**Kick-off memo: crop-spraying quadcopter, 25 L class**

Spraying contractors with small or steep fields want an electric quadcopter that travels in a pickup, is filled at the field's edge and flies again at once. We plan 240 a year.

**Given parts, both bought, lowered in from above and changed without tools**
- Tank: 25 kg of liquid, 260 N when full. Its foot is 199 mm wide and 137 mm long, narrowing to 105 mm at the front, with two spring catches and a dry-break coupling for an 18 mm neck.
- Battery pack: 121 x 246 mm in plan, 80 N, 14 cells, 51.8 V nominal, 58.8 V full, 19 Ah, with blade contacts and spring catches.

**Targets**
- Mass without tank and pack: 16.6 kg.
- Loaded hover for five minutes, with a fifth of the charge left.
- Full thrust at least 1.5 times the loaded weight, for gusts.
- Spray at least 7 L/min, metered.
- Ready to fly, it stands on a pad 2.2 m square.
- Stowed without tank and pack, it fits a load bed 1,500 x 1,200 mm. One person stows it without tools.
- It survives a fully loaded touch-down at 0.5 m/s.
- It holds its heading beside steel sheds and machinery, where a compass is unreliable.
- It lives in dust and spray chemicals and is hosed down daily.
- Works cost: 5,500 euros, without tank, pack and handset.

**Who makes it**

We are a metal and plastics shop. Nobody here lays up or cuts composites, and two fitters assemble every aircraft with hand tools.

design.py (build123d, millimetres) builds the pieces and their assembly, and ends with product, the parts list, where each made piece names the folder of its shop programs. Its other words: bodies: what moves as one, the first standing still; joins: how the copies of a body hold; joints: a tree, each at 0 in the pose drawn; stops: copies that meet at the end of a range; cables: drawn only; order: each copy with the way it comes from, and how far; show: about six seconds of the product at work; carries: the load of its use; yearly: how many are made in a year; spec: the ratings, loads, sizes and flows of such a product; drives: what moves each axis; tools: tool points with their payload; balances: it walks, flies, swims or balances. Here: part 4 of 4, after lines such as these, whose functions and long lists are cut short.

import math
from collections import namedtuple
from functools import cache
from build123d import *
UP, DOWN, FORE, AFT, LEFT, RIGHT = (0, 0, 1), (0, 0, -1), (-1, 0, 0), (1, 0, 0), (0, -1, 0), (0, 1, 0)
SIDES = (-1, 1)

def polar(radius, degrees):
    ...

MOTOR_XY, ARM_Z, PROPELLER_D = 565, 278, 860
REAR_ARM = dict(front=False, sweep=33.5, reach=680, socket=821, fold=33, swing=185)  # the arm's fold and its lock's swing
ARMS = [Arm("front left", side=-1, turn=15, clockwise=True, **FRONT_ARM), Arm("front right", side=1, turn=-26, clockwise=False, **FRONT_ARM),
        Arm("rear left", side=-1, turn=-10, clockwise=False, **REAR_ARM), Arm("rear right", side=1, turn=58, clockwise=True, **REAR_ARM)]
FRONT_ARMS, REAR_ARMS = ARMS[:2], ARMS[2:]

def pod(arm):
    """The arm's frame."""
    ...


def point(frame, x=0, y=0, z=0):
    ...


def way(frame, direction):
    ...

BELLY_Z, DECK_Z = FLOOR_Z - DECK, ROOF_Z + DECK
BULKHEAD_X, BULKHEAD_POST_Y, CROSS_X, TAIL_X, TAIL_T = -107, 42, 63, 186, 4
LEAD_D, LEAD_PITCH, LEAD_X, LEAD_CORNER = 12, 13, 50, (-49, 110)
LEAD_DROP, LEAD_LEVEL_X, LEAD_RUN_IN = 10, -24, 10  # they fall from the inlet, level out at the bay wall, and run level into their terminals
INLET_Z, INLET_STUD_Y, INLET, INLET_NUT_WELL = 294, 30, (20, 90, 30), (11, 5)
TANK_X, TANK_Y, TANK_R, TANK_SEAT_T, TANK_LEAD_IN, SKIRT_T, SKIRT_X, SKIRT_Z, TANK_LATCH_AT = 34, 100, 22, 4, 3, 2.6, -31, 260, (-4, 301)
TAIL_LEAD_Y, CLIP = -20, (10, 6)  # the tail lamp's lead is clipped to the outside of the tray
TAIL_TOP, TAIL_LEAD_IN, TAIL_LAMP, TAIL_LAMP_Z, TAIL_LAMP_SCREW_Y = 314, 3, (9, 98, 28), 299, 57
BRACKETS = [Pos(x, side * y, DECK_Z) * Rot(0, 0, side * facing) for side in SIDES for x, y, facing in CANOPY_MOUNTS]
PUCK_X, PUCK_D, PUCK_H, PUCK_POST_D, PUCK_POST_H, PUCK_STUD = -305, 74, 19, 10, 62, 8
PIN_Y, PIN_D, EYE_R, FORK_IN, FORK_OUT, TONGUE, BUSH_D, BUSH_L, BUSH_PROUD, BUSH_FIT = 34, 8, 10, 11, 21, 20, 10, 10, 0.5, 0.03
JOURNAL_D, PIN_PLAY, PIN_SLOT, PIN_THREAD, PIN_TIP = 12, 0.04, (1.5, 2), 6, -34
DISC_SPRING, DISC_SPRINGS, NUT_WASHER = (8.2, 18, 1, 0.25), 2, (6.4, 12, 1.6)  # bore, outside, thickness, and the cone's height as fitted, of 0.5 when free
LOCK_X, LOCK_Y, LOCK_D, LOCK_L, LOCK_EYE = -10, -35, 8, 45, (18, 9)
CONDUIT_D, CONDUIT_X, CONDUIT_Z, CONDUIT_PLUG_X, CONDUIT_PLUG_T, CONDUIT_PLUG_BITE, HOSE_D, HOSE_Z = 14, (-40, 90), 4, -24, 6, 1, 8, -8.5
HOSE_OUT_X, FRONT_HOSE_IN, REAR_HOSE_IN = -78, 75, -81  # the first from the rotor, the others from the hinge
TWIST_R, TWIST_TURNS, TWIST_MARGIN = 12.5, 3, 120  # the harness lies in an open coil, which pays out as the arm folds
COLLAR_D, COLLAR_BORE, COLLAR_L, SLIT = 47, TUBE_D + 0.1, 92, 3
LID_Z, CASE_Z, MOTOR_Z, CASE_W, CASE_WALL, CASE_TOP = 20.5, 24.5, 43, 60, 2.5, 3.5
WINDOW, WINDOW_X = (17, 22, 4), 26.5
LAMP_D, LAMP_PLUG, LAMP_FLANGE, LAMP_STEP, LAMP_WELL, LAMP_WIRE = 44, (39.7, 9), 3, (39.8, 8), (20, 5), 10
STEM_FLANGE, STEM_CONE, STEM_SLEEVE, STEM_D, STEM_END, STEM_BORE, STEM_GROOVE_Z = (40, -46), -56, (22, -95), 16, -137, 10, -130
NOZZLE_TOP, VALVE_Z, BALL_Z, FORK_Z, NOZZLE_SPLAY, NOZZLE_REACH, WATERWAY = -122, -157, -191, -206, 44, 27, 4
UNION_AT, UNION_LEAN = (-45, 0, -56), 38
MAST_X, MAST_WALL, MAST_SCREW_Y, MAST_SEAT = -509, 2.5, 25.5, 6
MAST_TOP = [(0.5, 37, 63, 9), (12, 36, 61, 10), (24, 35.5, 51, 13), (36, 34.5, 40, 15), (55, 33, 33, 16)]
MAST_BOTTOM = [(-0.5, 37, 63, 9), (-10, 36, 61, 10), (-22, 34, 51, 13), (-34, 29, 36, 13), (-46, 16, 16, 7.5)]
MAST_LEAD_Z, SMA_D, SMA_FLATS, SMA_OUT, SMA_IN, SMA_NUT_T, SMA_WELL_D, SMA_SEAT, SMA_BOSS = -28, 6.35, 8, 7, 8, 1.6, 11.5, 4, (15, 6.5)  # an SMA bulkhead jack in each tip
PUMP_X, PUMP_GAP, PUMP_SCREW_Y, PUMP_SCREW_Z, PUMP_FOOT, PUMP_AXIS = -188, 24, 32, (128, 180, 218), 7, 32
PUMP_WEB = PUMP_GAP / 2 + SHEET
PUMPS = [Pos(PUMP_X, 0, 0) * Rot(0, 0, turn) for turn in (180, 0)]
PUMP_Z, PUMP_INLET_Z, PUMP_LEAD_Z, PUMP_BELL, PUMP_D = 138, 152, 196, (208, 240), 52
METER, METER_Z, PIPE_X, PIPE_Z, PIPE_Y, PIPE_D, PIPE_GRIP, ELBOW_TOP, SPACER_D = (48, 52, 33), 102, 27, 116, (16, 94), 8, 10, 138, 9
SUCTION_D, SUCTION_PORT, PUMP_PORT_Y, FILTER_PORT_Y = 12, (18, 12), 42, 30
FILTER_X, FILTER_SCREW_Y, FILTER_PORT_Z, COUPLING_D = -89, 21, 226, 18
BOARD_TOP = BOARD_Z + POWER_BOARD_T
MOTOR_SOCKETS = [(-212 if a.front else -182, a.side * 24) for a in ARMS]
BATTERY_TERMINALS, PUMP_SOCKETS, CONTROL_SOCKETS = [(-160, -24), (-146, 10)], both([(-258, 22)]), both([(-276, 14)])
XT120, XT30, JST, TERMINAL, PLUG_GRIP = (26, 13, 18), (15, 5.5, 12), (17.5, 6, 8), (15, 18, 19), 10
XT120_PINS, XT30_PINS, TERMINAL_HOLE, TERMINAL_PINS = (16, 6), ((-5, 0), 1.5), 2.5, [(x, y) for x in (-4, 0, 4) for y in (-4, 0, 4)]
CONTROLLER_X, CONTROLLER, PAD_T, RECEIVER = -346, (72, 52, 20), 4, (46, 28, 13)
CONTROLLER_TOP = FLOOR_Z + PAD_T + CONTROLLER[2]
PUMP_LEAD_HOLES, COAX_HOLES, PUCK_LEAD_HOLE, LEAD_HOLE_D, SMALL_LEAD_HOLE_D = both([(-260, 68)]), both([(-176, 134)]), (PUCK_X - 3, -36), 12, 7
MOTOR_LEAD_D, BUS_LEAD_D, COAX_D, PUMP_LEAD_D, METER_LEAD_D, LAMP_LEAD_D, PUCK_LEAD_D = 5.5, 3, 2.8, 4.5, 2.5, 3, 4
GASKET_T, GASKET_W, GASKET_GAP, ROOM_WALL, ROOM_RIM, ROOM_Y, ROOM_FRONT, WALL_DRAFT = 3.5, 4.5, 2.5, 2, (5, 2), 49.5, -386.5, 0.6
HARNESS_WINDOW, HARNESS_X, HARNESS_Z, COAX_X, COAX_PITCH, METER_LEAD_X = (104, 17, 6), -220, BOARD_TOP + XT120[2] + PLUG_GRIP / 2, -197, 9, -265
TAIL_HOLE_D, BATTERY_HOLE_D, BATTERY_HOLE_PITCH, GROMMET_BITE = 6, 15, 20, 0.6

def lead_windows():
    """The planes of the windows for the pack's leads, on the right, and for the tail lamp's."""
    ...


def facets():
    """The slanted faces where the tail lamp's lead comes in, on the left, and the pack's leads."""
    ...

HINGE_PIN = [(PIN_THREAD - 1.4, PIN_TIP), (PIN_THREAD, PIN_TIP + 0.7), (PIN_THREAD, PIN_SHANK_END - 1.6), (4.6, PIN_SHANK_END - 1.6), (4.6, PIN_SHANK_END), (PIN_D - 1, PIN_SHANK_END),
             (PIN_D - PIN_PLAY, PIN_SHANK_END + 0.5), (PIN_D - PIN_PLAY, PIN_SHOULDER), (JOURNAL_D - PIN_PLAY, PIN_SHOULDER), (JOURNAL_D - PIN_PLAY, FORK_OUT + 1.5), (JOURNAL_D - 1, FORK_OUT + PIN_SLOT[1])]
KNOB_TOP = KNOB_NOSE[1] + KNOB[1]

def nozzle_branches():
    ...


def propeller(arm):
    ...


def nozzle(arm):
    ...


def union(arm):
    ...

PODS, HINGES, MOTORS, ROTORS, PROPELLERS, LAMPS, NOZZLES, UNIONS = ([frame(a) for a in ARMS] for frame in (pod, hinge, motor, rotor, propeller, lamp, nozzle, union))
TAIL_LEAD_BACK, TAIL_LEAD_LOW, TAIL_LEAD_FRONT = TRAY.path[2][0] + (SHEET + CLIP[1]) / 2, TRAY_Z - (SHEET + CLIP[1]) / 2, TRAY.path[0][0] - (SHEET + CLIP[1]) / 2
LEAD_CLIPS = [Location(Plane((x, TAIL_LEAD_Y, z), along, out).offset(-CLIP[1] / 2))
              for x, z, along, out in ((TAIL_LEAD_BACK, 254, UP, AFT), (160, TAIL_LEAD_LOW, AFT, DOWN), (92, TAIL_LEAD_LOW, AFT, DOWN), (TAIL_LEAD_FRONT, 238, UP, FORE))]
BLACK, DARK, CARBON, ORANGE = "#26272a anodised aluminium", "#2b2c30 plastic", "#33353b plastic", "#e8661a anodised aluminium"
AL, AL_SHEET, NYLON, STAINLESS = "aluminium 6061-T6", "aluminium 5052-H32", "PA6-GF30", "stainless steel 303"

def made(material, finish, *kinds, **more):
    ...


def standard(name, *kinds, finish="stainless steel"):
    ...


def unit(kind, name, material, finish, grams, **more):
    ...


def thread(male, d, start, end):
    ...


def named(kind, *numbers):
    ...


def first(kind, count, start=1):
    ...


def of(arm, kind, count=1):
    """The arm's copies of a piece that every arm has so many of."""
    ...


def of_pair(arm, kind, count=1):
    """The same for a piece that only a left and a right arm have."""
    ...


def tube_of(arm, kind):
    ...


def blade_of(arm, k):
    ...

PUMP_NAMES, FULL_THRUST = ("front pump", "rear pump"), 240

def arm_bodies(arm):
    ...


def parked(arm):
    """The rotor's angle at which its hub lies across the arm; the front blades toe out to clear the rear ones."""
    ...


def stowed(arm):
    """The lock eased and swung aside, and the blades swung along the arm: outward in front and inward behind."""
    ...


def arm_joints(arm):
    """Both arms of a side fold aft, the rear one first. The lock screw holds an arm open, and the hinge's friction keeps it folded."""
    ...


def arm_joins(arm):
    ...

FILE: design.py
# ---- Cables and hoses

def bends(d, *corners):
    """The way through corners (body, point), each rounded to at least three diameters where there is room."""
    spots = [Vector(spot) for body, spot in corners]
    ways = [(b - a).normalized() for a, b in zip(spots, spots[1:])]
    through = [(corners[0][0], spots[0], ways[0])]
    for k in range(1, len(spots) - 1):
        room = min((spots[k] - spots[j]).length * (0.95 if j in (0, len(spots) - 1) else 0.49) for j in (k - 1, k + 1))
        reach = min(max(3.3 * d * math.tan(math.radians(ways[k - 1].get_angle(ways[k])) / 2), 2), room)
        through += [(corners[k][0], spots[k] - ways[k - 1] * reach, ways[k - 1]), (corners[k][0], spots[k] + ways[k] * reach, ways[k])]
    return [*through, (corners[-1][0], spots[-1], ways[-1])]


def coil(arm, phase, radius=TWIST_R):
    """One strand of the open coil in an arm's tube, by quarter turns."""
    start, end, quarters = TWIST_MARGIN - arm.reach, -TWIST_MARGIN - 25 * (not arm.front), 4 * TWIST_TURNS
    step = (end - start) / quarters
    return [(f"{arm.name} arm", point(pod(arm), start + k * step, *polar(radius, phase + 90 * k)), way(pod(arm), (step, *polar(radius * math.pi / 2, phase + 90 * k + 90)))) for k in range(quarters + 1)]


def cable(d, finish, *corners):
    return flowing(d, finish, *bends(d, *corners))


def flowing(d, finish, *through):
    """A run through (body, point, heading)."""
    return {"d": d, "finish": finish, "through": [[body, [round(v, 2) for v in spot], [round(v, 3) for v in Vector(heading).normalized()]] for body, spot, heading in through]}


def fixed(*spots):
    return [("frame", spot) for spot in spots]


RED_WIRE, BLACK_WIRE, HOSE = "#b3261e plastic", "black rubber", "#d9dcdf plastic"


def arm_cables(arm):
    k, side, body = ARMS.index(arm), arm.side, f"{arm.name} arm"
    out = lambda x, y=0, z=0: (body, point(pod(arm), x, y, z))
    root = lambda x, y=0, z=0: ("frame", point(pod(arm), x, y, z))
    heading = lambda *direction: way(pod(arm), direction)
    runs, (plug_x, plug_y) = [cable(CONDUIT_D, BLACK_WIRE, root(CONDUIT_X[0] - arm.reach, 0, CONDUIT_Z), out(CONDUIT_X[1] - arm.reach, 0, CONDUIT_Z))], MOTOR_SOCKETS[k]
    for pole, d, finish, z, phase in ((-1, MOTOR_LEAD_D, RED_WIRE, 3, 180 * (side > 0)), (1, MOTOR_LEAD_D, BLACK_WIRE, 3, 180 * (side < 0)), (0, BUS_LEAD_D, BLACK_WIRE, 7.5, 90)):
        x, y = plug_x - pole * XT120_PINS[0] / 2, pole * side
        along = (x - point(pod(arm), 0, 6 * y)[0]) / heading(1, 0, 0)[0]
        inboard = bends(d, ("frame", (x, plug_y + side * XT120[1] / 2, HARNESS_Z)), root(along, 6 * y, HARNESS_Z - ARM_Z), root(-arm.reach - 50, 2.8 * y, z), out(CONDUIT_X[1] - arm.reach, 2.8 * y, z))
        runs.append(flowing(d, finish, *inboard, *coil(arm, phase), *bends(d, out(HOSE_OUT_X + 10, 5 * y, z), out(WINDOW_X, 5 * y, z), out(WINDOW_X, 5 * y, CASE_Z - 3))))
    runs.append(cable(2.5, RED_WIRE, out(WINDOW_X + 5, 0, CASE_Z - 3), out(WINDOW_X + 5), out(COLLAR_L / 2 + LAMP_STEP[1])))
    rising, falling, level_run, lean = heading(0.82, 0, 0.57), heading(0.82, 0, -0.57), heading(1, 0, 0), way(union(arm), DOWN)
    start, entry = (point(PUMPS[not arm.front], PIPE_X)[0], side * (PIPE_Y[1] + 6), ELBOW_TOP - PIPE_GRIP), -arm.reach + (FRONT_HOSE_IN if arm.front else REAR_HOSE_IN)
    if arm.front:
        loop = [("frame", (-233, side * 116, 197), (-0.5, 0.45 * side, 0.74)), ("frame", (-272, side * 160, 231), (-0.62, 0.75 * side, 0.25)), (*out(entry - 32, 0, -36), heading(0.95, 0, 0.3)),
                (*out(entry, 0, -19), rising), (*out(entry + 30, 0, -6), level_run), *coil(arm, 0, 0)[1:-1:5]]
    else:
        loop = [("frame", (-151, side * 104, 197), (0.42, 0.15 * side, 0.9)), (*root(entry - 32, 0, -47), heading(0.8, 0, 0.6)), (*root(entry, 0, -19), rising), (*root(entry + 27, 0, HOSE_Z), level_run),
                (*out(-arm.reach + 70, 0, HOSE_Z), level_run), *coil(arm, 270)]
    runs.append(flowing(HOSE_D, HOSE, ("frame", start, UP), ("frame", (*start[:2], ELBOW_TOP), UP), *loop, (*out(HOSE_OUT_X - 32, 0, -6), level_run), (*out(HOSE_OUT_X, 0, -19), falling),
                        *[(body, point(union(arm), 0, 0, z), lean) for z in (18, 2)]))
    runs.append(cable(HOSE_D, HOSE, (body, point(union(arm), 0, 0, -2)), out(0, 0, UNION_AT[2] + UNION_AT[0] / math.tan(math.radians(UNION_LEAN))), out(0, 0, STEM_END + 9)))
    if not arm.front:
        # The aerials' leads cross the hinge right under its pin, so folding doesn't draw on them.
        under = lambda y, dx, z: [out(MAST_X - 32, y, MAST_LEAD_Z), out(MAST_X - 75, y - 8 * side, -42), out(-arm.reach + 30, y - side * PIN_Y, -44), root(-arm.reach - 30, y - side * PIN_Y, -48),
                                  *fixed((-112, side * 150 + y, 233), *[(COAX_HOLES[0][0] + dx, side * 134, height) for height in (232, z)], (COAX_X, side * 72, z), (COAX_X, side * 38, z))]
        helix = [out(MAST_X, 0, MAST_TOP[-1][0] - SMA_IN), out(MAST_X, 0, 36), out(MAST_X - 9, 15, 23), out(MAST_X - 10, 24, 7), out(MAST_X - 10, 24, -7), out(MAST_X - 7, 12, -23), out(MAST_X - 8, 1.6, MAST_LEAD_Z)]
        low, high, socket_z = HARNESS_Z - COAX_PITCH / 2, HARNESS_Z + COAX_PITCH / 2, CONTROLLER_TOP + RECEIVER[2] - 5
        runs.append(cable(COAX_D, BLACK_WIRE, *helix, *under(1.6, 1.6, low), *fixed((-222, side * 41, low - 3), (-275, side * 41, 270), (-318, side * 41, 264), (-318, side * CONTROLLER[1] / 2, 264))))
        runs.append(cable(COAX_D, BLACK_WIRE, out(MAST_X, 0, MAST_BOTTOM[-1][0] + SMA_IN), out(MAST_X, -1.6, MAST_LEAD_Z), *under(-1.6, -1.6, high),
                          *fixed((-222, side * 38, high + 4), (-275, side * 38, high + 4), (-304, side * 5.5, socket_z), (CONTROLLER_X + RECEIVER[0] / 2 - 2, side * 5.5, socket_z))))
    return runs


def frame_cables():
    back, socket_z, flank, runs = CONTROLLER_X + CONTROLLER[0] / 2 - 2, CONTROLLER_TOP - 5, CONTROLLER[1] / 2, []
    slant = lambda x: LEAD_CORNER[1] + (x - LEAD_CORNER[0]) * math.tan(math.radians(REAR_ARM["sweep"]))
    for (x, y), side, finish in zip(BATTERY_TERMINALS, (1, -1), (BLACK_WIRE, RED_WIRE)):
        z, start_z, wall_z = ARM_Z + side * LEAD_PITCH / 2, INLET_Z + side * LEAD_PITCH / 2, ARM_Z + side * BATTERY_HOLE_PITCH / 2
        mouth_y, mouth_z = y + TERMINAL[1] / 2, ARM_Z - BATTERY_HOLE_PITCH / 2
        descent = [(x, mouth_y + LEAD_RUN_IN, mouth_z)] if wall_z > mouth_z else []
        runs.append(cable(LEAD_D, finish, *fixed((LEAD_X, INLET[1] / 2, start_z), (LEAD_X, LEAD_CORNER[1], start_z - LEAD_DROP), (LEAD_LEVEL_X, LEAD_CORNER[1], z), (*LEAD_CORNER, z),
                                                 (-104, slant(-104), wall_z), (x, slant(x), wall_z), *descent, (x, mouth_y, mouth_z))))
    runs += [cable(3.5, BLACK_WIRE, *fixed((x - JST[0] / 2, y, socket_z), (back, math.copysign(16.5, y), socket_z))) for x, y in CONTROL_SOCKETS]
    runs.append(cable(LAMP_LEAD_D, BLACK_WIRE, *fixed(*[(x, TAIL_LEAD_Y, z) for x, z in ((TAIL_LEAD_BACK, TAIL_LAMP_Z - TAIL_LAMP[2] / 2), (TAIL_LEAD_BACK, TAIL_LEAD_LOW), (TAIL_LEAD_FRONT, TAIL_LEAD_LOW), (TAIL_LEAD_FRONT, 270))],
                                                      (LEAD_X, -LEAD_CORNER[1], ARM_Z), (LEAD_CORNER[0], -LEAD_CORNER[1], ARM_Z), (-148, -slant(-148), ARM_Z), (-170, -5.5, 294), (-276, -5.5, 294),
                                                      (-294, -5.5, socket_z), (back, -5.5, socket_z))))
    runs.append(cable(PUCK_LEAD_D, BLACK_WIRE, *fixed((PUCK_X, -10, DECK_Z + PUCK_POST_H), (PUCK_X, -10, 356), (*PUCK_LEAD_HOLE, 340), (*PUCK_LEAD_HOLE, 286), (-356, -41, socket_z), (-356, -flank, socket_z))))
    runs.append(cable(2.5, BLACK_WIRE, *fixed((-356, RECEIVER[1] / 2, 281), (-356, 38, 281), (-356, 38, 262), (-356, flank, 262))))
    for frame, side in zip(PUMPS, (1, -1)):
        x, hole, (plug_x, plug_y) = point(frame, PUMP_WEB + PUMP_AXIS)[0], PUMP_LEAD_HOLES[side > 0], PUMP_SOCKETS[side > 0]
        way_in = bends(PUMP_LEAD_D, *fixed((x, side * PUMP_D / 2, PUMP_LEAD_Z), (x, side * 56, PUMP_LEAD_Z), (plug_x, hole[1], 218), (plug_x, hole[1], HARNESS_Z), (plug_x, side * (ROOM_Y - 2), HARNESS_Z)))
        runs.append(flowing(PUMP_LEAD_D, BLACK_WIRE, *way_in, ("frame", (plug_x, plug_y + side * XT30[1] / 2, BOARD_TOP + XT30[2] + 3), (0, -side, 0))))
        runs.append(cable(METER_LEAD_D, BLACK_WIRE, *fixed((x, side * METER[1] / 2, 126), (x, side * 50, 126), (x, side * 52, 186), (hole[0] - 2.5, hole[1], 212), (hole[0] - 2.5, hole[1], 262), (METER_LEAD_X, hole[1], HARNESS_Z),
                                                           (METER_LEAD_X, side * 38, HARNESS_Z), (-332, side * 38, socket_z), (-332, side * flank, socket_z))))
        ports = [[("frame", (along, -side * y, z), (0, out * side, 0)) for y in (mouth - SUCTION_PORT[1], mouth)[::-out]]
                 for along, mouth, z, out in ((FILTER_X, FILTER_PORT_Y, FILTER_PORT_Z, -1), (x, PUMP_PORT_Y, PUMP_INLET_Z, 1))]
        runs.append(flowing(SUCTION_D, BLACK_WIRE, *ports[0], ("frame", ((x + FILTER_X) / 2, -side * 84, (FILTER_PORT_Z + PUMP_INLET_Z) / 2), (x - FILTER_X, 0, PUMP_INLET_Z - FILTER_PORT_Z)), *ports[1]))
    return runs


# ---- Order of assembly

def put(names, direction, travel=40, **more):
    return {"put": names, "from": direction, "travel": travel, **more}


def built(name, base, *steps):
    return {"group": name, "steps": [{"put": base}, *steps]}


def root_steps(arm):
    inward = way(pod(arm), FORE)
    root = built(f"{arm.name} root", of(arm, "Hinge seat"), put(of(arm, "Stop pin"), UP, 45), put(of(arm, "Cheek bush"), DOWN, 15),
                 put(of(arm, "Lock screw"), way(pod(arm), AFT), 25), put(of(arm, "Lock pin"), UP, 30), put(of(arm, "Conduit plug"), way(pod(arm), AFT), 30),
                 put(tube_of(arm, "root"), inward, 60), put(of(arm, "Root tube screw"), UP, 15), put(of(arm, "Arm socket"), inward, 90), put(of(arm, "Socket clocking screw"), UP, 15),
                 *[put(of(arm, "Hose grommet", 2)[:1], DOWN, 15)] * (not arm.front))
    return [root, put([f"@{arm.name} root"], UP, 90)]


def arm_steps(arm):
    name, each = arm.name, lambda kind, count=1: of(arm, kind, count)
    outward, inward, left, right = (way(pod(arm), direction) for direction in (AFT, FORE, LEFT, RIGHT))
    bell = built(f"{name} bell", each("Motor bell"), put(each("Motor shaft"), UP, 60), put(each("Magnet ring"), DOWN, 50))
    drive = built(f"{name} motor", each("Motor base"), put(each("Upper bearing outer") + each("Upper bearing inner"), DOWN), put(each("Bearing spacer"), DOWN),
                  put(each("Lower bearing outer") + each("Lower bearing inner"), DOWN, 20), put(each("Circlip"), DOWN, 10), put(each("Pod case"), DOWN, 30), put(each("Motor screw", 4), DOWN),
                  put(each("Phase grommet"), DOWN, 30), put(each("Stator"), UP, 50), bell, put([f"@{name} bell"], UP, 50), put(each("Shaft clip"), DOWN, 25),
                  put(each("Capacitor cover"), UP, 45), put(each("Dome screw", 2), UP, 20))
    light = built(f"{name} lamp", each("Lamp holder"), put(each("Lamp seal"), outward, 10), put(each("Lamp board"), outward, 10), put(each("Lamp lens"), outward, 20),
                  put(each("Lens washer", 3), outward, 10), put(each("Lens screw", 3), outward, 25), put(each("Lamp bung"), inward, 15))
    head = built(f"{name} pod", each("Pod clamp"), put(each("Speed controller"), UP, 20), put(each("Controller screw", 4), UP, 20), drive, put([f"@{name} motor"], UP), put(each("Lid screw", 6), DOWN, 70),
                 light, put([f"@{name} lamp"], outward, 20), put(each("Lamp screw", 2)[:1], left, 15), put(each("Lamp screw", 2)[1:], right, 15))
    tips = [put([copy], way(nozzle(arm) * branch, UP), 25) for kind in ("Nozzle tip", "Nozzle cap") for copy, branch in zip(each(kind, 2), nozzle_branches())]
    steps = [put(each("Hinge bush", 2)[:1], UP, 20), put(each("Hinge bush", 2)[1:], DOWN, 20),
             put(tube_of(arm, "arm"), outward, 60), put(each("Arm tube screw"), UP, 15), put(each("Hose grommet", 2)[not arm.front:], DOWN, 15),
             head, put([f"@{name} pod"], outward, 110), put(each("Pod clocking screw", 2)[:1], left, 15), put(each("Pod clocking screw", 2)[1:], right, 15), put(each("Pinch screw", 2), left),
             put(each("Stem plate"), DOWN, 10), put(each("Drop stem"), DOWN, 10), put(each("Stem screw", 4), DOWN, 100), built(f"{name} nozzle", each("Nozzle body"), *tips), put([f"@{name} nozzle"], DOWN, 25),
             put(each("Nozzle set screw"), way(nozzle(arm), AFT), 15), put(each("Hose union"), left, 30)]
    if not arm.front:
        for half, jack, nut, out, back in zip(("Mast top", "Mast bottom"), of_pair(arm, "Aerial jack", 2), of_pair(arm, "Jack nut", 2), (UP, DOWN), (DOWN, UP)):
            steps += [built(f"{name} {half.lower()}", of_pair(arm, half), put([jack], back, 70), put([nut], out, 15)), put([f"@{name} {half.lower()}"], out, 30)]
        steps += [put(of_pair(arm, "Mast screw", 2), DOWN, 60), put(of_pair(arm, "Positioning aerial"), UP, 15), put(of_pair(arm, "Radio aerial"), DOWN, 15)]
    steps += [put(each("Upper friction washer"), UP, 5), put(each("Lower friction washer"), DOWN, 5)]
    return [built(f"{name} arm", each("Hinge knuckle"), *steps), put([f"@{name} arm"], outward, 45), put(each("Lock nut"), outward, 30), put(each("Hinge pin"), UP, 60),
            *[put([part], DOWN, 20) for part in each("Disc spring", DISC_SPRINGS) + each("Hinge washer") + each("Hinge nut")]]


def propeller_steps(arm):
    each, washers = lambda kind, count=1: of(arm, kind, count), of(arm, "Thrust washer", 4)
    blades = [step for k, sleeve in enumerate(each("Blade sleeve", 2), 1)
              for step in (built(f"{arm.name} blade {k}", [sleeve], put([blade_of(arm, k)], UP, 15)), put([f"@{arm.name} blade {k}"], UP, 15))]
    return [built(f"{arm.name} propeller", each("Hub"), put(washers[::2], UP, 15), put(each("Blade bush", 2), UP, 15), *blades, put(washers[1::2], UP, 10),
                  put(each("Hub cap"), UP, 10), put(each("Blade nut", 2), DOWN, 15), put(each("Blade bolt", 2), UP, 35)), put([f"@{arm.name} propeller"], UP, 15), put(each("Hub screw", 4), UP)]


def frame_steps():
    steps = [{"put": ["Bottom deck-1"]}, put(first("Standoff", 6), DOWN, 15), put(first("Lead grommet", 4), UP, 10), put(first("Deck post", 8), UP, 10), put(first("Post screw", 8), DOWN, 20),
             put(first("Rail", 2), UP), put(first("Rail screw", 4), DOWN, 20), put(first("Frame pin", 2, 9), DOWN, 15), put(["Bay wall-1"], UP, 70), put(first("Bulkhead screw", 4), AFT, 20), put(named("Wall screw", 1, 2), RIGHT, 20),
             *[put([f"Bay wall grommet-{k}"], tuple(plane.z_dir * side), 10) for k, side, plane in zip((1, 2), SIDES, lead_windows())], put(named("Wall screw", 3, 4), LEFT, 20),
             built("cross wall", ["Cross wall-1"], put(first("Tray stud", 2) + first("Inlet stud", 2), AFT, 30)), put(["@cross wall"], UP, 100), put(named("Wall screw", 5, 6), RIGHT, 20),
             put(named("Wall screw", 7, 8), LEFT, 20), put(["Battery inlet-1"], FORE, 30), put(first("Inlet nut", 2), FORE, 20), {"put": ["Battery tray-1"], "path": [[-10, 0, 0], [0, 0, -100]]}, put(first("Tray nut", 2), FORE, 15),
             put(["Tail plate-1"], UP, 100), put(first("Rail screw", 4, 11), AFT, 20), put(first("Tray screw", 4), AFT, 15), put(["Tail lamp-1"], AFT, 15), put(first("Tail lamp screw", 2), AFT, 15),
             *[put([f"Lead clip-{k}"], way(clip, UP), 10) for k, clip in enumerate(LEAD_CLIPS, 1)],
             put(first("Battery guide", 2), UP, 10), put(first("Guide screw", 4), UP), put(first("Pump bracket", 2), DOWN, 10), put(first("Hanger screw", 4), UP, 20), put(first("Hanger nut", 4), DOWN, 15),
             put(named("Pump spacer", 1, 2, 3), LEFT, 30), put(named("Pump spacer", 4, 5, 6), RIGHT, 30),
             *[step for k, out in enumerate((LEFT, RIGHT)) for step in (put([f"Pump cover-{k + 1}"], out, 10), put(first("Pump cover screw", 3, 3 * k + 1), out, 15))]]
    for k, frame in enumerate(PUMPS):
        outward = way(frame, AFT)
        steps += [put([f"Pump-{k + 1}", f"Pump rotor-{k + 1}"], DOWN, 130), put(first("Pump screw", 4, 4 * k + 1), outward, 70), put([f"Flow meter-{k + 1}"], DOWN), put(first("Meter screw", 2, 2 * k + 1), outward, 60)]
        for j, side in enumerate(SIDES, 2 * k + 1):
            steps += [put([f"Spray pipe-{j}"], way(frame, (0, side, 0)), 20)]
    return steps + [put(named("Elbow", 1, 3), LEFT, 20), put(named("Elbow", 2, 4), RIGHT, 20), put(["Suction filter-1"], DOWN), put(first("Filter screw", 2), UP, 20),
                    put(["Controller pad-1"], UP, 20), put(["Flight controller-1"], UP, 20), put(["Receiver-1"], UP, 20)]


def room_steps():
    left, right = (tuple(plane.z_dir) for plane in facets())
    return [built("room", ["Room wall-1"], put(["Room gasket-1"], DOWN, 10), put(["Room gasket-2"], UP, 10), put(["Harness seal-1"], LEFT, 10), put(["Harness seal-2"], RIGHT, 10),
                  put(["Tail lead grommet-1"], left, 10), put(first("Battery lead grommet", 2), right, 10), put(["Room vent-1"], FORE, 10)), put(["@room"], UP, 70)]


def gear_steps():
    steps = []
    for k, name in enumerate(("left", "right")):
        steps += [built(f"front {name} leg", [f"Front {name} leg-1"], put([f"Leg plate-{k + 1}"], AFT, 90)), put([f"@front {name} leg"], DOWN, 20), put(first("Front leg bolt", 4, 4 * k + 1), UP, 80),
                  built(f"rear {name} leg", [f"Rear {name} leg-1"], put(first("Leg insert", 2, 2 * k + 1), FORE, 15), put(first("Leg sleeve", 3, 3 * k + 1), AFT, 80)), put([f"@rear {name} leg"], AFT, 20),
                  put(first("Rear leg screw", 3, 3 * k + 1), AFT, 80), put(first("Rear leg bolt", 2, 2 * k + 1), FORE, 20),
                  built(f"{name} skid", [f"Skid rod-{k + 1}"], put([f"Foot-{2 * k + 1}"], FORE, 30), put([f"Foot-{2 * k + 2}"], AFT, 30)), put([f"@{name} skid"], DOWN, 25)]
    return steps + [put(first("Foot screw", 4), DOWN, 15)]


def closing_steps():
    brackets = [step for k, b in enumerate(BRACKETS, 1)
                for step in (built(f"bracket {k}", [f"Canopy bracket-{k}"], put([f"Bracket nut-{k}"], way(b, FORE), 10)), put([f"@bracket {k}"], UP, 10))]
    deck = built("top deck", ["Top deck-1"], put(first("Deck nut", 4) + first("Hatch standoff", 7), DOWN, 10), put(["Puck lead grommet-1"], UP, 10), put(["Puck post-1"], UP, 10), put(["Puck screw-1"], DOWN, 20),
                 *brackets, put(first("Bracket screw", 4), UP, 30))
    return [put(first("Frame pin", 8), DOWN, 15), put(first("Socket screw", 24), DOWN, 15), put(first("Leg column", 2), UP, 20), deck, put(["@top deck"], UP, 20), put(first("Frame pin", 10, 11), UP, 15),
            put(first("Socket screw", 24, 25) + first("Post screw", 8, 9) + first("Rail screw", 6, 5), UP, 20), put(["Tank seat-1"], UP, 70), put(first("Tank seat screw", 4), UP, 20), *gear_steps(),
            put(["Side cover-1"], LEFT, 10), put(["Side cover-2"], RIGHT, 10), put(first("Cover screw", 4), LEFT, 15), put(first("Cover screw", 4, 5), RIGHT, 15)]


def hatch_steps():
    return [built("board", ["Distribution board-1"], put(BOARD_SOCKETS, UP, 10)), put(["@board"], UP, 70), put(first("Board screw", 6), UP, 60),
            put([plug_name for plug_name, socket_name in PLUGS], UP, 50), built("hatch", ["Hatch cover-1"], put(["Hatch gasket-1"], DOWN, 10)), put(["@hatch"], UP, 10),
            put(first("Hatch screw", 7), UP, 15), put(["Satellite puck-1"], UP, 15)]


def canopy_steps():
    eyes = lambda kind, travel: [put([f"Canopy {kind}-{k}"], way(b, AFT), travel) for k, b in enumerate(BRACKETS, 1)]
    return [built("canopy", ["Canopy-1"], *eyes("grommet", 10), *eyes("eyelet", 10)), put(["@canopy"], UP, 170), *eyes("screw", 15)]


PLUGS = [(f"{kind} plug-{k}", f"{kind} socket-{k}") for kind, count in (("Motor", 4), ("Pump", 2), ("Signal", 2)) for k in range(1, count + 1)]
BOARD_SOCKETS = first("Battery terminal", 2) + [socket_name for plug_name, socket_name in PLUGS]
NOZZLE_NAME, PUMP_NAME = "twin nozzle head with anti-drip valve, quarter-turn caps and 110 degree fan tips", "diaphragm pump with brushless motor and controller, 44-60 V 60 W, 5 L/min, IP67"
MOTOR_NAME = "frameless brushless outrunner motor 95 x 16, 36 slots, 42 magnets, 100 rpm/V, 58.8 V, 2400 W continuous and 5000 W peak, varnished, with 3-pole plug"
SMA_PLUG = [thread(False, SMA_D, (0, 0, 0), (0, 0, SMA_OUT))]

product = {
    "name": "Crop-spraying quadcopter, 25 L class",
    "yearly": 240,
    "pieces": {
        **made(AL, BLACK, "Top deck", "Bottom deck", "Rail", "Deck post", "Tail plate", "Leg plate", "Hub", "Hub cap", "Pump spacer"),
        **made(AL, BLACK, "Puck post", threads=[thread(True, 6, (0, 0, PUCK_POST_H + 2), (0, 0, PUCK_POST_H + PUCK_STUD))]),
        **made(AL_SHEET, BLACK, "Side cover", "Pump cover", "Hatch cover", "Bay wall", "Cross wall", "Battery tray", "Canopy bracket", "Pump bracket"),
        **made(AL, BLACK, "Hinge seat", "Hinge knuckle"),
        **made(AL, ORANGE, "Pod case", "Motor base", "Motor bell"),
        **made("aluminium 6063-T6", ORANGE, "Pod clamp"),
        **made("aluminium 6063-T6", BLACK, "Arm socket", "Leg column"),
        **made(AL, "aluminium", "Stem plate", "Lamp holder", "Bearing spacer"),
        **made("stainless steel 420", "stainless steel", "Hinge pin", threads=[thread(True, PIN_THREAD, (0, 0, HINGE_PIN[2][1]), (0, 0, PIN_TIP))]),
        **made(STAINLESS, "stainless steel", "Lock nut", threads=[thread(False, LOCK_D, (0, 0, 0), (0, 0, KNOB_TOP))]),
        **made(STAINLESS, "stainless steel", "Motor shaft", "Blade bush"),
        **made("stainless steel 304", "stainless steel", "Spray pipe"),
        **made(NYLON, DARK, "Front left leg", "Front right leg", "Rear left leg", "Rear right leg", "Mast top", "Mast bottom", "Tank seat", "Room wall"),
        **made(NYLON, "#474a54 plastic", "Clockwise blade", "Anticlockwise blade"),
        **made("rubber EPDM", "black rubber", "Foot", "Harness seal", "Conduit plug"),
        **made("ASA", "#f07416 plastic", "Canopy"),
        **made("PC", "clear", "Lamp lens", "Capacitor cover"),
        **made("acetal (POM)", DARK, "Drop stem", "Battery guide"),
        **made("foam", "black rubber", "Controller pad", "Room gasket", "Hatch gasket"),
        **made("FR4", "#1c1d1f plastic", "Distribution board"),
        **made("FR4", "#e6e2c4 plastic", "Lamp board"),
        # The standard screws that go into tapped metal are set with threadlocker, and those through the sealed room's floor and roof with sealant.
        # Lens and dome screws go in dry, with a nylon patch: liquid threadlocker cracks polycarbonate.
        **standard("ISO4762 M4x70", "Front leg bolt"),
        **standard("ISO4762 M4x20", "Guide screw", "Pinch screw"),
        **standard("ISO4762 M4x16", "Pump screw"),
        **standard("ISO4762 M3x16", "Stem screw"),
        **standard("ISO4762 M3x12", "Lid screw"),

        **standard("ISO7380 M6x30", "Blade bolt"),
        **standard("ISO7380 M5x12", "Rear leg bolt"),
        **standard("ISO7380 M4x35", "Hub screw"),
        **standard("ISO7380 M4x12", "Rail screw", "Filter screw", "Puck screw", "Motor screw", "Hanger screw", "Meter screw"),
        **standard("ISO7380 M4x10", "Post screw", "Socket screw", "Rear leg screw"),
        **standard("ISO7380 M4x8", "Wall screw"),
        **standard("ISO7380 M4x6", "Tray screw", "Root tube screw", "Arm tube screw", "Socket clocking screw"),
        **standard("ISO7380 M3x12", "Tank seat screw"),
        **standard("ISO7380 M3x10", "Canopy screw", "Pump cover screw"),
        **standard("ISO7380 M3x8", "Bulkhead screw", "Cover screw", "Lamp screw", "Board screw"),
        **standard("ISO7380 M3x6", "Controller screw", "Tail lamp screw", "Bracket screw", "Hatch screw"),
        **standard("ISO7380 M2.5x16", "Lens screw"),
        **standard("ISO7380 M2.5x5", "Dome screw"),
        **standard("ISO4026 M4x6", "Nozzle set screw"),
        **standard("ISO4026 M3x6", "Pod clocking screw"),
        **standard("TAPPING 2.9x16", "Mast screw"),
        **standard("TAPPING 2.9x9.5", "Foot screw"),
        **standard("CLINCH M3", "Deck nut", "Bracket nut"),
        **standard("NYLON M2.5", "Lens washer", finish="white plastic"),
        **standard("ISO10511 M4", "Tray nut", "Inlet nut", "Hanger nut"),
        **standard("ISO7040 M6", "Blade nut", "Hinge nut"),
        **standard("ISO7089 M6", "Hinge washer"),
        **standard("STANDOFF M3x10", "Standoff"),
        **standard("STANDOFF M3x5", "Hatch standoff"),
        **standard("STUD M4x12", "Tray stud"),
        **standard("STUD M4x25", "Inlet stud"),
        **standard("INSERT M5x10", "Leg insert", finish="brass"),
        **standard("BEARING 6001", "Lower bearing outer", "Lower bearing inner"),
        **standard("BEARING 6802", "Upper bearing outer", "Upper bearing inner"),
        **standard("ORING 37x1.5", "Lamp seal", finish="black rubber"),
        **unit("Stop pin", "hardened dowel pin ISO 8734 5 x 40, martensitic stainless", "stainless steel 420", "stainless steel", 6),
        **unit("Frame pin", "coiled spring pin ISO 8750 5 x 10, stainless", "stainless spring steel 301", "stainless steel", 1),
        **unit("Disc spring", "disc spring DIN 2093 18 x 8.2 x 1, stainless", "stainless spring steel 301", "stainless steel", 1.6),
        **unit("Lower friction washer", "phenolic friction washer 10 x 20 x 1", "phenolic laminate", "#6b4a2b plastic", 0.3),
        **unit("Upper friction washer", "phenolic friction washer 10 x 20 x 0.8", "phenolic laminate", "#6b4a2b plastic", 0.3),
        **unit("Lock pin", "hardened dowel pin ISO 8734 8 x 24, martensitic stainless", "stainless steel 420", "stainless steel", 9),
        **unit("Lock screw", "eye bolt DIN 444 LB M8 x 45, class 8.8, black zinc-flake coated, with nylon locking patch", "steel", "blackened steel", 22,
               threads=[thread(True, LOCK_D, (0, 0, LOCK_EYE[0] / 2 + 2), (0, 0, LOCK_L))]),
        **unit("Circlip", "internal circlip DIN 472 28 x 1.2, stainless", "stainless spring steel 301", "stainless steel", 2, flexible=True),
        **unit("Shaft clip", "external circlip DIN 471 12 x 1, stainless", "stainless spring steel 301", "stainless steel", 0.5, flexible=True),
        **unit("Blade sleeve", "knurled brass bush for moulding in, 10 x 16 x 12", "brass", "brass", 12),
        **unit("Thrust washer", "glass-filled PTFE thrust washer 10 x 26 x 0.5", "PTFE", "white plastic", 0.5),
        **unit("Hinge bush", "bronze bush ISO 4379 8 x 10 x 10", "phosphor bronze", "bronze", 2.5),
        **unit("Cheek bush", "bronze bush ISO 4379 8 x 12 x 10", "phosphor bronze", "bronze", 5.5),
        **unit("Canopy grommet", "silicone grommet 4 x 6.5 for 2 mm panel", "silicone", "#dd6418 plastic", 0.3),
        **unit("Canopy eyelet", "flanged stainless eyelet 3 x 4 x 5", "stainless steel 304", "stainless steel", 0.3),
        **unit("Leg sleeve", "flanged, knurled stainless compression limiter for M4, 6.6 x 5", "stainless steel 304", "stainless steel", 1.1),
        **unit("Lamp bung", "silicone cable bung for a 20 mm bore and a 2.5 mm lead", "silicone", "black rubber", 1.7),
        **unit("Hose grommet", "oval EPDM grommet for a 26 x 10.5 slot in 2 mm wall", "rubber EPDM", "black rubber", 0.5),
        **unit("Bay wall grommet", "EPDM grommet for a 36 x 30 window in 2 mm panel", "rubber EPDM", "black rubber", 0.9),
        **unit("Lead grommet", "EPDM grommet 9 x 12 for 2.5 mm panel", "rubber EPDM", "black rubber", 0.7),
        **unit("Tail lead grommet", "sealing EPDM grommet for a 3 mm lead and a 6 mm hole in 2 mm panel", "rubber EPDM", "black rubber", 0.4),
        **unit("Battery lead grommet", "sealing EPDM grommet for a 12 mm lead and a 15 mm hole in 2 mm panel", "rubber EPDM", "black rubber", 0.8),
        **unit("Puck lead grommet", "sealing EPDM grommet for a 4 mm lead and a 7 mm hole in 2.5 mm panel", "rubber EPDM", "black rubber", 0.4),
        **unit("Lead clip", "self-adhesive cable clip for a 3 mm lead", "PA6", DARK, 0.3),
        **unit("Room vent", "self-adhesive membrane vent 12.7 mm on a polyester carrier, IP67", "PET", "white plastic", 0.1),
        **unit("Phase grommet", "silicone grommet for a 24 x 9 window, grip 8.5", "silicone", "black rubber", 0.8),
        **unit("Front arm tube", "carbon fibre tube 40 x 36 x 498", "carbon fibre", CARBON, 182),
        **unit("Rear arm tube", "carbon fibre tube 40 x 36 x 703", "carbon fibre", CARBON, 258),
        **unit("Front root tube", "carbon fibre tube 40 x 36 x 112", "carbon fibre", CARBON, 41),
        **unit("Rear root tube", "carbon fibre tube 40 x 36 x 162", "carbon fibre", CARBON, 60),
        **unit("Skid rod", "carbon fibre rod 8 x 610", "carbon fibre", CARBON, 47),
        **unit("Stator", MOTOR_NAME, "copper", "copper", 470),
        **unit("Magnet ring", MOTOR_NAME, "steel", "blackened steel", 195),
        **unit("Speed controller", "sensorless brushless motor controller 58.8 V, 80 A, 120 A peak, with speed limit and 5 V lamp outlet, potted", "aluminium", DARK, 85),
        **unit("Nozzle body", NOZZLE_NAME, "acetal (POM)", DARK, 62, threads=[thread(False, 4, (13.1, 0, STEM_GROOVE_Z), (8.1, 0, STEM_GROOVE_Z))]),
        **unit("Nozzle cap", NOZZLE_NAME, "acetal (POM)", "#ee6a16 plastic", 8),
        **unit("Nozzle tip", NOZZLE_NAME, "acetal (POM)", "#1f7a4a plastic", 1.5),
        **unit("Hose union", "push-fit straight union for 8 mm hose", "acetal (POM)", DARK, 6),
        **unit("Elbow", "push-fit elbow for 8 mm tube", "acetal (POM)", "#3b4068 plastic", 9),
        **unit("Pump", PUMP_NAME, "PP", DARK, 318),
        **unit("Pump rotor", PUMP_NAME, "aluminium", BLACK, 70),
        **unit("Flow meter", "turbine flow meter 0.3-8 L/min, 12 V, with two push-fit outlets", "PP", DARK, 60),
        **unit("Suction filter", "suction filter, 50 mesh, with dry-break tank coupling", "PP", "#9a9da0 plastic", 48, threads=[thread(False, 4, (0, side * FILTER_SCREW_Y, 0), (0, side * FILTER_SCREW_Y, -10)) for side in SIDES]),
        **unit("Positioning aerial", "helical GNSS RTK antenna 27 x 48, SMA plug", "ABS", DARK, 24, threads=SMA_PLUG),
        **unit("Radio aerial", "2.4 GHz rod antenna 121 mm, SMA plug", "TPE", DARK, 12, threads=SMA_PLUG),
        **unit("Aerial jack", "SMA bulkhead jack on RG316 coax", "brass", "brass", 3.5, threads=[thread(True, SMA_D, (0, 0, 1 - SMA_SEAT), (0, 0, SMA_OUT))]),
        **unit("Jack nut", "panel nut 1/4-36 for an SMA jack", "brass", "brass", 0.4, threads=[thread(False, SMA_D, (0, 0, 0), (0, 0, -SMA_NUT_T))]),
        **unit("Satellite puck", "GNSS and compass module 5 V 0.5 W", "ABS", DARK, 48, threads=[thread(False, 6, (0, 0, 0), (0, 0, PUCK_STUD + 2))]),
        **unit("Flight controller", "agricultural flight controller 12 V 4 W, 5 V backup inlet, two CAN buses, with gyroscopes, accelerometers, barometer and two-aerial RTK heading", "aluminium", BLACK, 90),
        **unit("Receiver", "2.4 GHz control and telemetry receiver 5 V 1 W", "ABS", DARK, 22),
        **unit("Tail lamp", "LED status lamp 12 V 2 W, IP67", "PC", "white plastic", 26),
        **unit("Battery inlet", "spark-proof battery blade connector 60 V 400 A", "PA6-GF30 V0", "#8a7a55 plastic", 130),
        **unit("Battery terminal", "solder-in power terminal 400 A for 35 mm2 cable", "brass", "brass", 34),
        **unit("Motor socket", "XT120 (2+4) socket, 120 A peak", "PA6", "#e6b31e plastic", 9),
        **unit("Motor plug", "XT120 (2+4) angled plug, 120 A peak", "PA6", "#e6b31e plastic", 10),
        **unit("Pump socket", "XT30 (2+2) socket, 15 A", "PA6", "#e6b31e plastic", 1.5),
        **unit("Pump plug", "XT30 (2+2) angled plug, 15 A", "PA6", "#e6b31e plastic", 1.5),
        **unit("Signal socket", "JST XH socket, 6 pins", "PA6", "white plastic", 0.7),
        **unit("Signal plug", "JST XH plug, 6 pins", "PA6", "white plastic", 0.7),
    },
    "bodies": {"frame": ["Bottom deck-1"], **{name: pieces for a in ARMS for name, pieces in arm_bodies(a).items()}, **{name: [f"Pump rotor-{k}"] for k, name in enumerate(PUMP_NAMES, 1)}},
    "joins": [*[join for a in ARMS for join in arm_joins(a)],
              *[[f"Foot-{k}", f"Skid rod-{(k + 1) // 2}", "press"] for k in range(1, 5)],
              # The knurled inserts are melted in
              *[[part, f"Rear {name} leg-1", "press"] for k, name in enumerate(("left", "right")) for part in first("Leg insert", 2, 2 * k + 1) + first("Leg sleeve", 3, 3 * k + 1)],
              *[[f"Spray pipe-{k}", f"Flow meter-{(k + 1) // 2}", "press"] for k in range(1, 5)],
              *[[f"Spray pipe-{k}", f"Elbow-{j}", "press"] for k, j in zip(range(1, 5), (2, 1, 3, 4))],
              *[[f"Pump-{k}", f"Flow meter-{k}", "press"] for k in (1, 2)],
              *[[*pair, "press"] for pair in PLUGS],
              *[[part, "Bottom deck-1", "press"] for part in first("Standoff", 6)],
              *[[nut, "Top deck-1", "press"] for nut in first("Deck nut", 4) + first("Hatch standoff", 7)],
              *[[part, "Cross wall-1", "press"] for part in first("Tray stud", 2) + first("Inlet stud", 2)],
              *[[pin, part, "press"] for pin, part in zip(first("Frame pin", 20), 2 * (sorted(2 * first("Arm socket", 4)) + first("Rail", 2)))],
              *[[part, "Room wall-1", "glue"] for part in [*first("Room gasket", 2), *first("Harness seal", 2), "Room vent-1"]],
              *[[clip, "Battery tray-1", "glue"] for clip in first("Lead clip", 4)], ["Hatch gasket-1", "Hatch cover-1", "glue"],
              *[[f"Bracket nut-{k}", f"Canopy bracket-{k}", "press"] for k in range(1, 5)],
              *[[part, "Distribution board-1", "solder"] for part in BOARD_SOCKETS],
              # These three are stuck down with double-sided tape
              ["Controller pad-1", "Bottom deck-1", "glue"], ["Flight controller-1", "Controller pad-1", "glue"], ["Receiver-1", "Flight controller-1", "glue"]],
    "joints": [*[joint for a in ARMS for joint in arm_joints(a)],
               *[{"name": name, "type": "hinge", "on": "frame", "moves": name, "at": point(frame, PUMP_WEB + PUMP_AXIS, 0, PUMP_BELL[0] + 12), "axis": UP} for name, frame in zip(PUMP_NAMES, PUMPS)]],
    "stops": [{"joint": f"{a.name} fold", "at": at, "between": of(a, "Hinge knuckle") + of(a, other)} for a in ARMS for at, other in ((0, "Hinge seat"), (a.fold, "Stop pin"))],
    # At 100 rpm/V a motor gives 0.095 N m an ampere: 52 A in its phases at the rated torque, 94 A at the peak. The speed controllers are set to cap it at 4500 rpm.
    "drives": [*[{"joint": f"{a.name} rotor", "by": of(a, "Stator") + of(a, "Magnet ring"), "rated": 5, "peak": 9, "speed": 27000} for a in ARMS],
               *[{"joint": name, "by": [f"Pump-{k}", f"Pump rotor-{k}"], "rated": 0.15, "peak": 0.3, "speed": 18000} for k, name in enumerate(PUMP_NAMES, 1)]],
    "tools": [{"on": "Tank seat-1", "at": [(BULKHEAD_X + CROSS_X) / 2, 0, DECK_Z + TANK_SEAT_T], "payload_kg": 25}],
    "carries": [{"on": ["Tank seat-1"], "newtons": 260}, {"on": ["Battery tray-1"], "newtons": 80}],
    "balances": True,
    # Rails. 51.8 V (58.8 V full) from the 14-cell pack, which brings its own protection, on the battery inlet: 156 A in loaded hover and 380 A at the peak,
    #   over a pair of 35 mm2 leads to the distribution board. Inlet and terminals bear 400 A, and the board is laid out for the peak.
    #   Four motor sockets of 120 A: 39 A each in hover and 94 A peak, over 6 mm2 leads inside the arms to the speed controllers; each stator's plug sits in its controller.
    #   The first CAN bus serves these four alone, by a pair in each motor plug. Each speed controller feeds its arm's lamp with 5 V, 0.13 A.
    #   Two pump sockets, fused 3 A: 1.2 A each, with the second CAN bus in the same lead.
    #   Three converters of 0.6 A, each behind a 1 A fuse of its own. 12 V, 0.33 A: the flight controller alone. 5 V, 0.4 A: its backup, the satellite puck,
    #   both positioning aerials and the receiver, which has the two radio aerials. 12 V, 0.2 A: what is wet, the tail lamp and both flow meters, by way of the flight controller's sockets.
    # Liquid: tank coupling, filter, two pumps with their flow meters, pipes and elbows, a hose in each arm, unions (which hang on their hoses), nozzles. Eight tips of 1.2 mm pass 8 L/min at 1.4 bar.
    # There are no brakes, encoders or stop button: the handset disarms the motors, and lifting the pack out cuts all power.
    "cables": [*[run for a in ARMS for run in arm_cables(a)], *frame_cables()],
    "order": [*frame_steps(), *room_steps(), *[step for a in ARMS for step in root_steps(a)], *closing_steps(), *[step for a in ARMS for step in arm_steps(a)], *hatch_steps(), *canopy_steps(),
              *[step for a in ARMS for step in propeller_steps(a)]],
    "show": [{"light": True, "seconds": 0.3},
             {"move": {**{f"{a.name} rotor": 1800 + parked(a) for a in ARMS}, **{name: 2160 for name in PUMP_NAMES}}, "seconds": 3.5, "steady": True},
             {"move": {joint: value for a in ARMS for joint, value in stowed(a).items() if "blade" in joint or "lock" in joint}, "seconds": 0.8},
             {"move": {f"{a.name} bolt": a.swing for a in ARMS}, "seconds": 0.3},
             {"move": {f"{a.name} fold": a.fold for a in REAR_ARMS}, "seconds": 0.8},
             {"move": {f"{a.name} fold": a.fold for a in FRONT_ARMS}, "seconds": 1.4}],
    "spec": {"grams": 16600, "volts": 51.8,
             "loads": [{"on": of(a, "Hub")[0], "newtons": FULL_THRUST, "way": UP, "at": point(propeller(a))} for a in ARMS],
             "flows": [{"of": "water", "bar": 3.5, "in": point(NOZZLES[0], 0, 0, STEM_END + 8), "out": point(NOZZLES[0] * branch, 0, 0, NOZZLE_REACH + 18), "bore": 1} for branch in nozzle_branches()]},
}
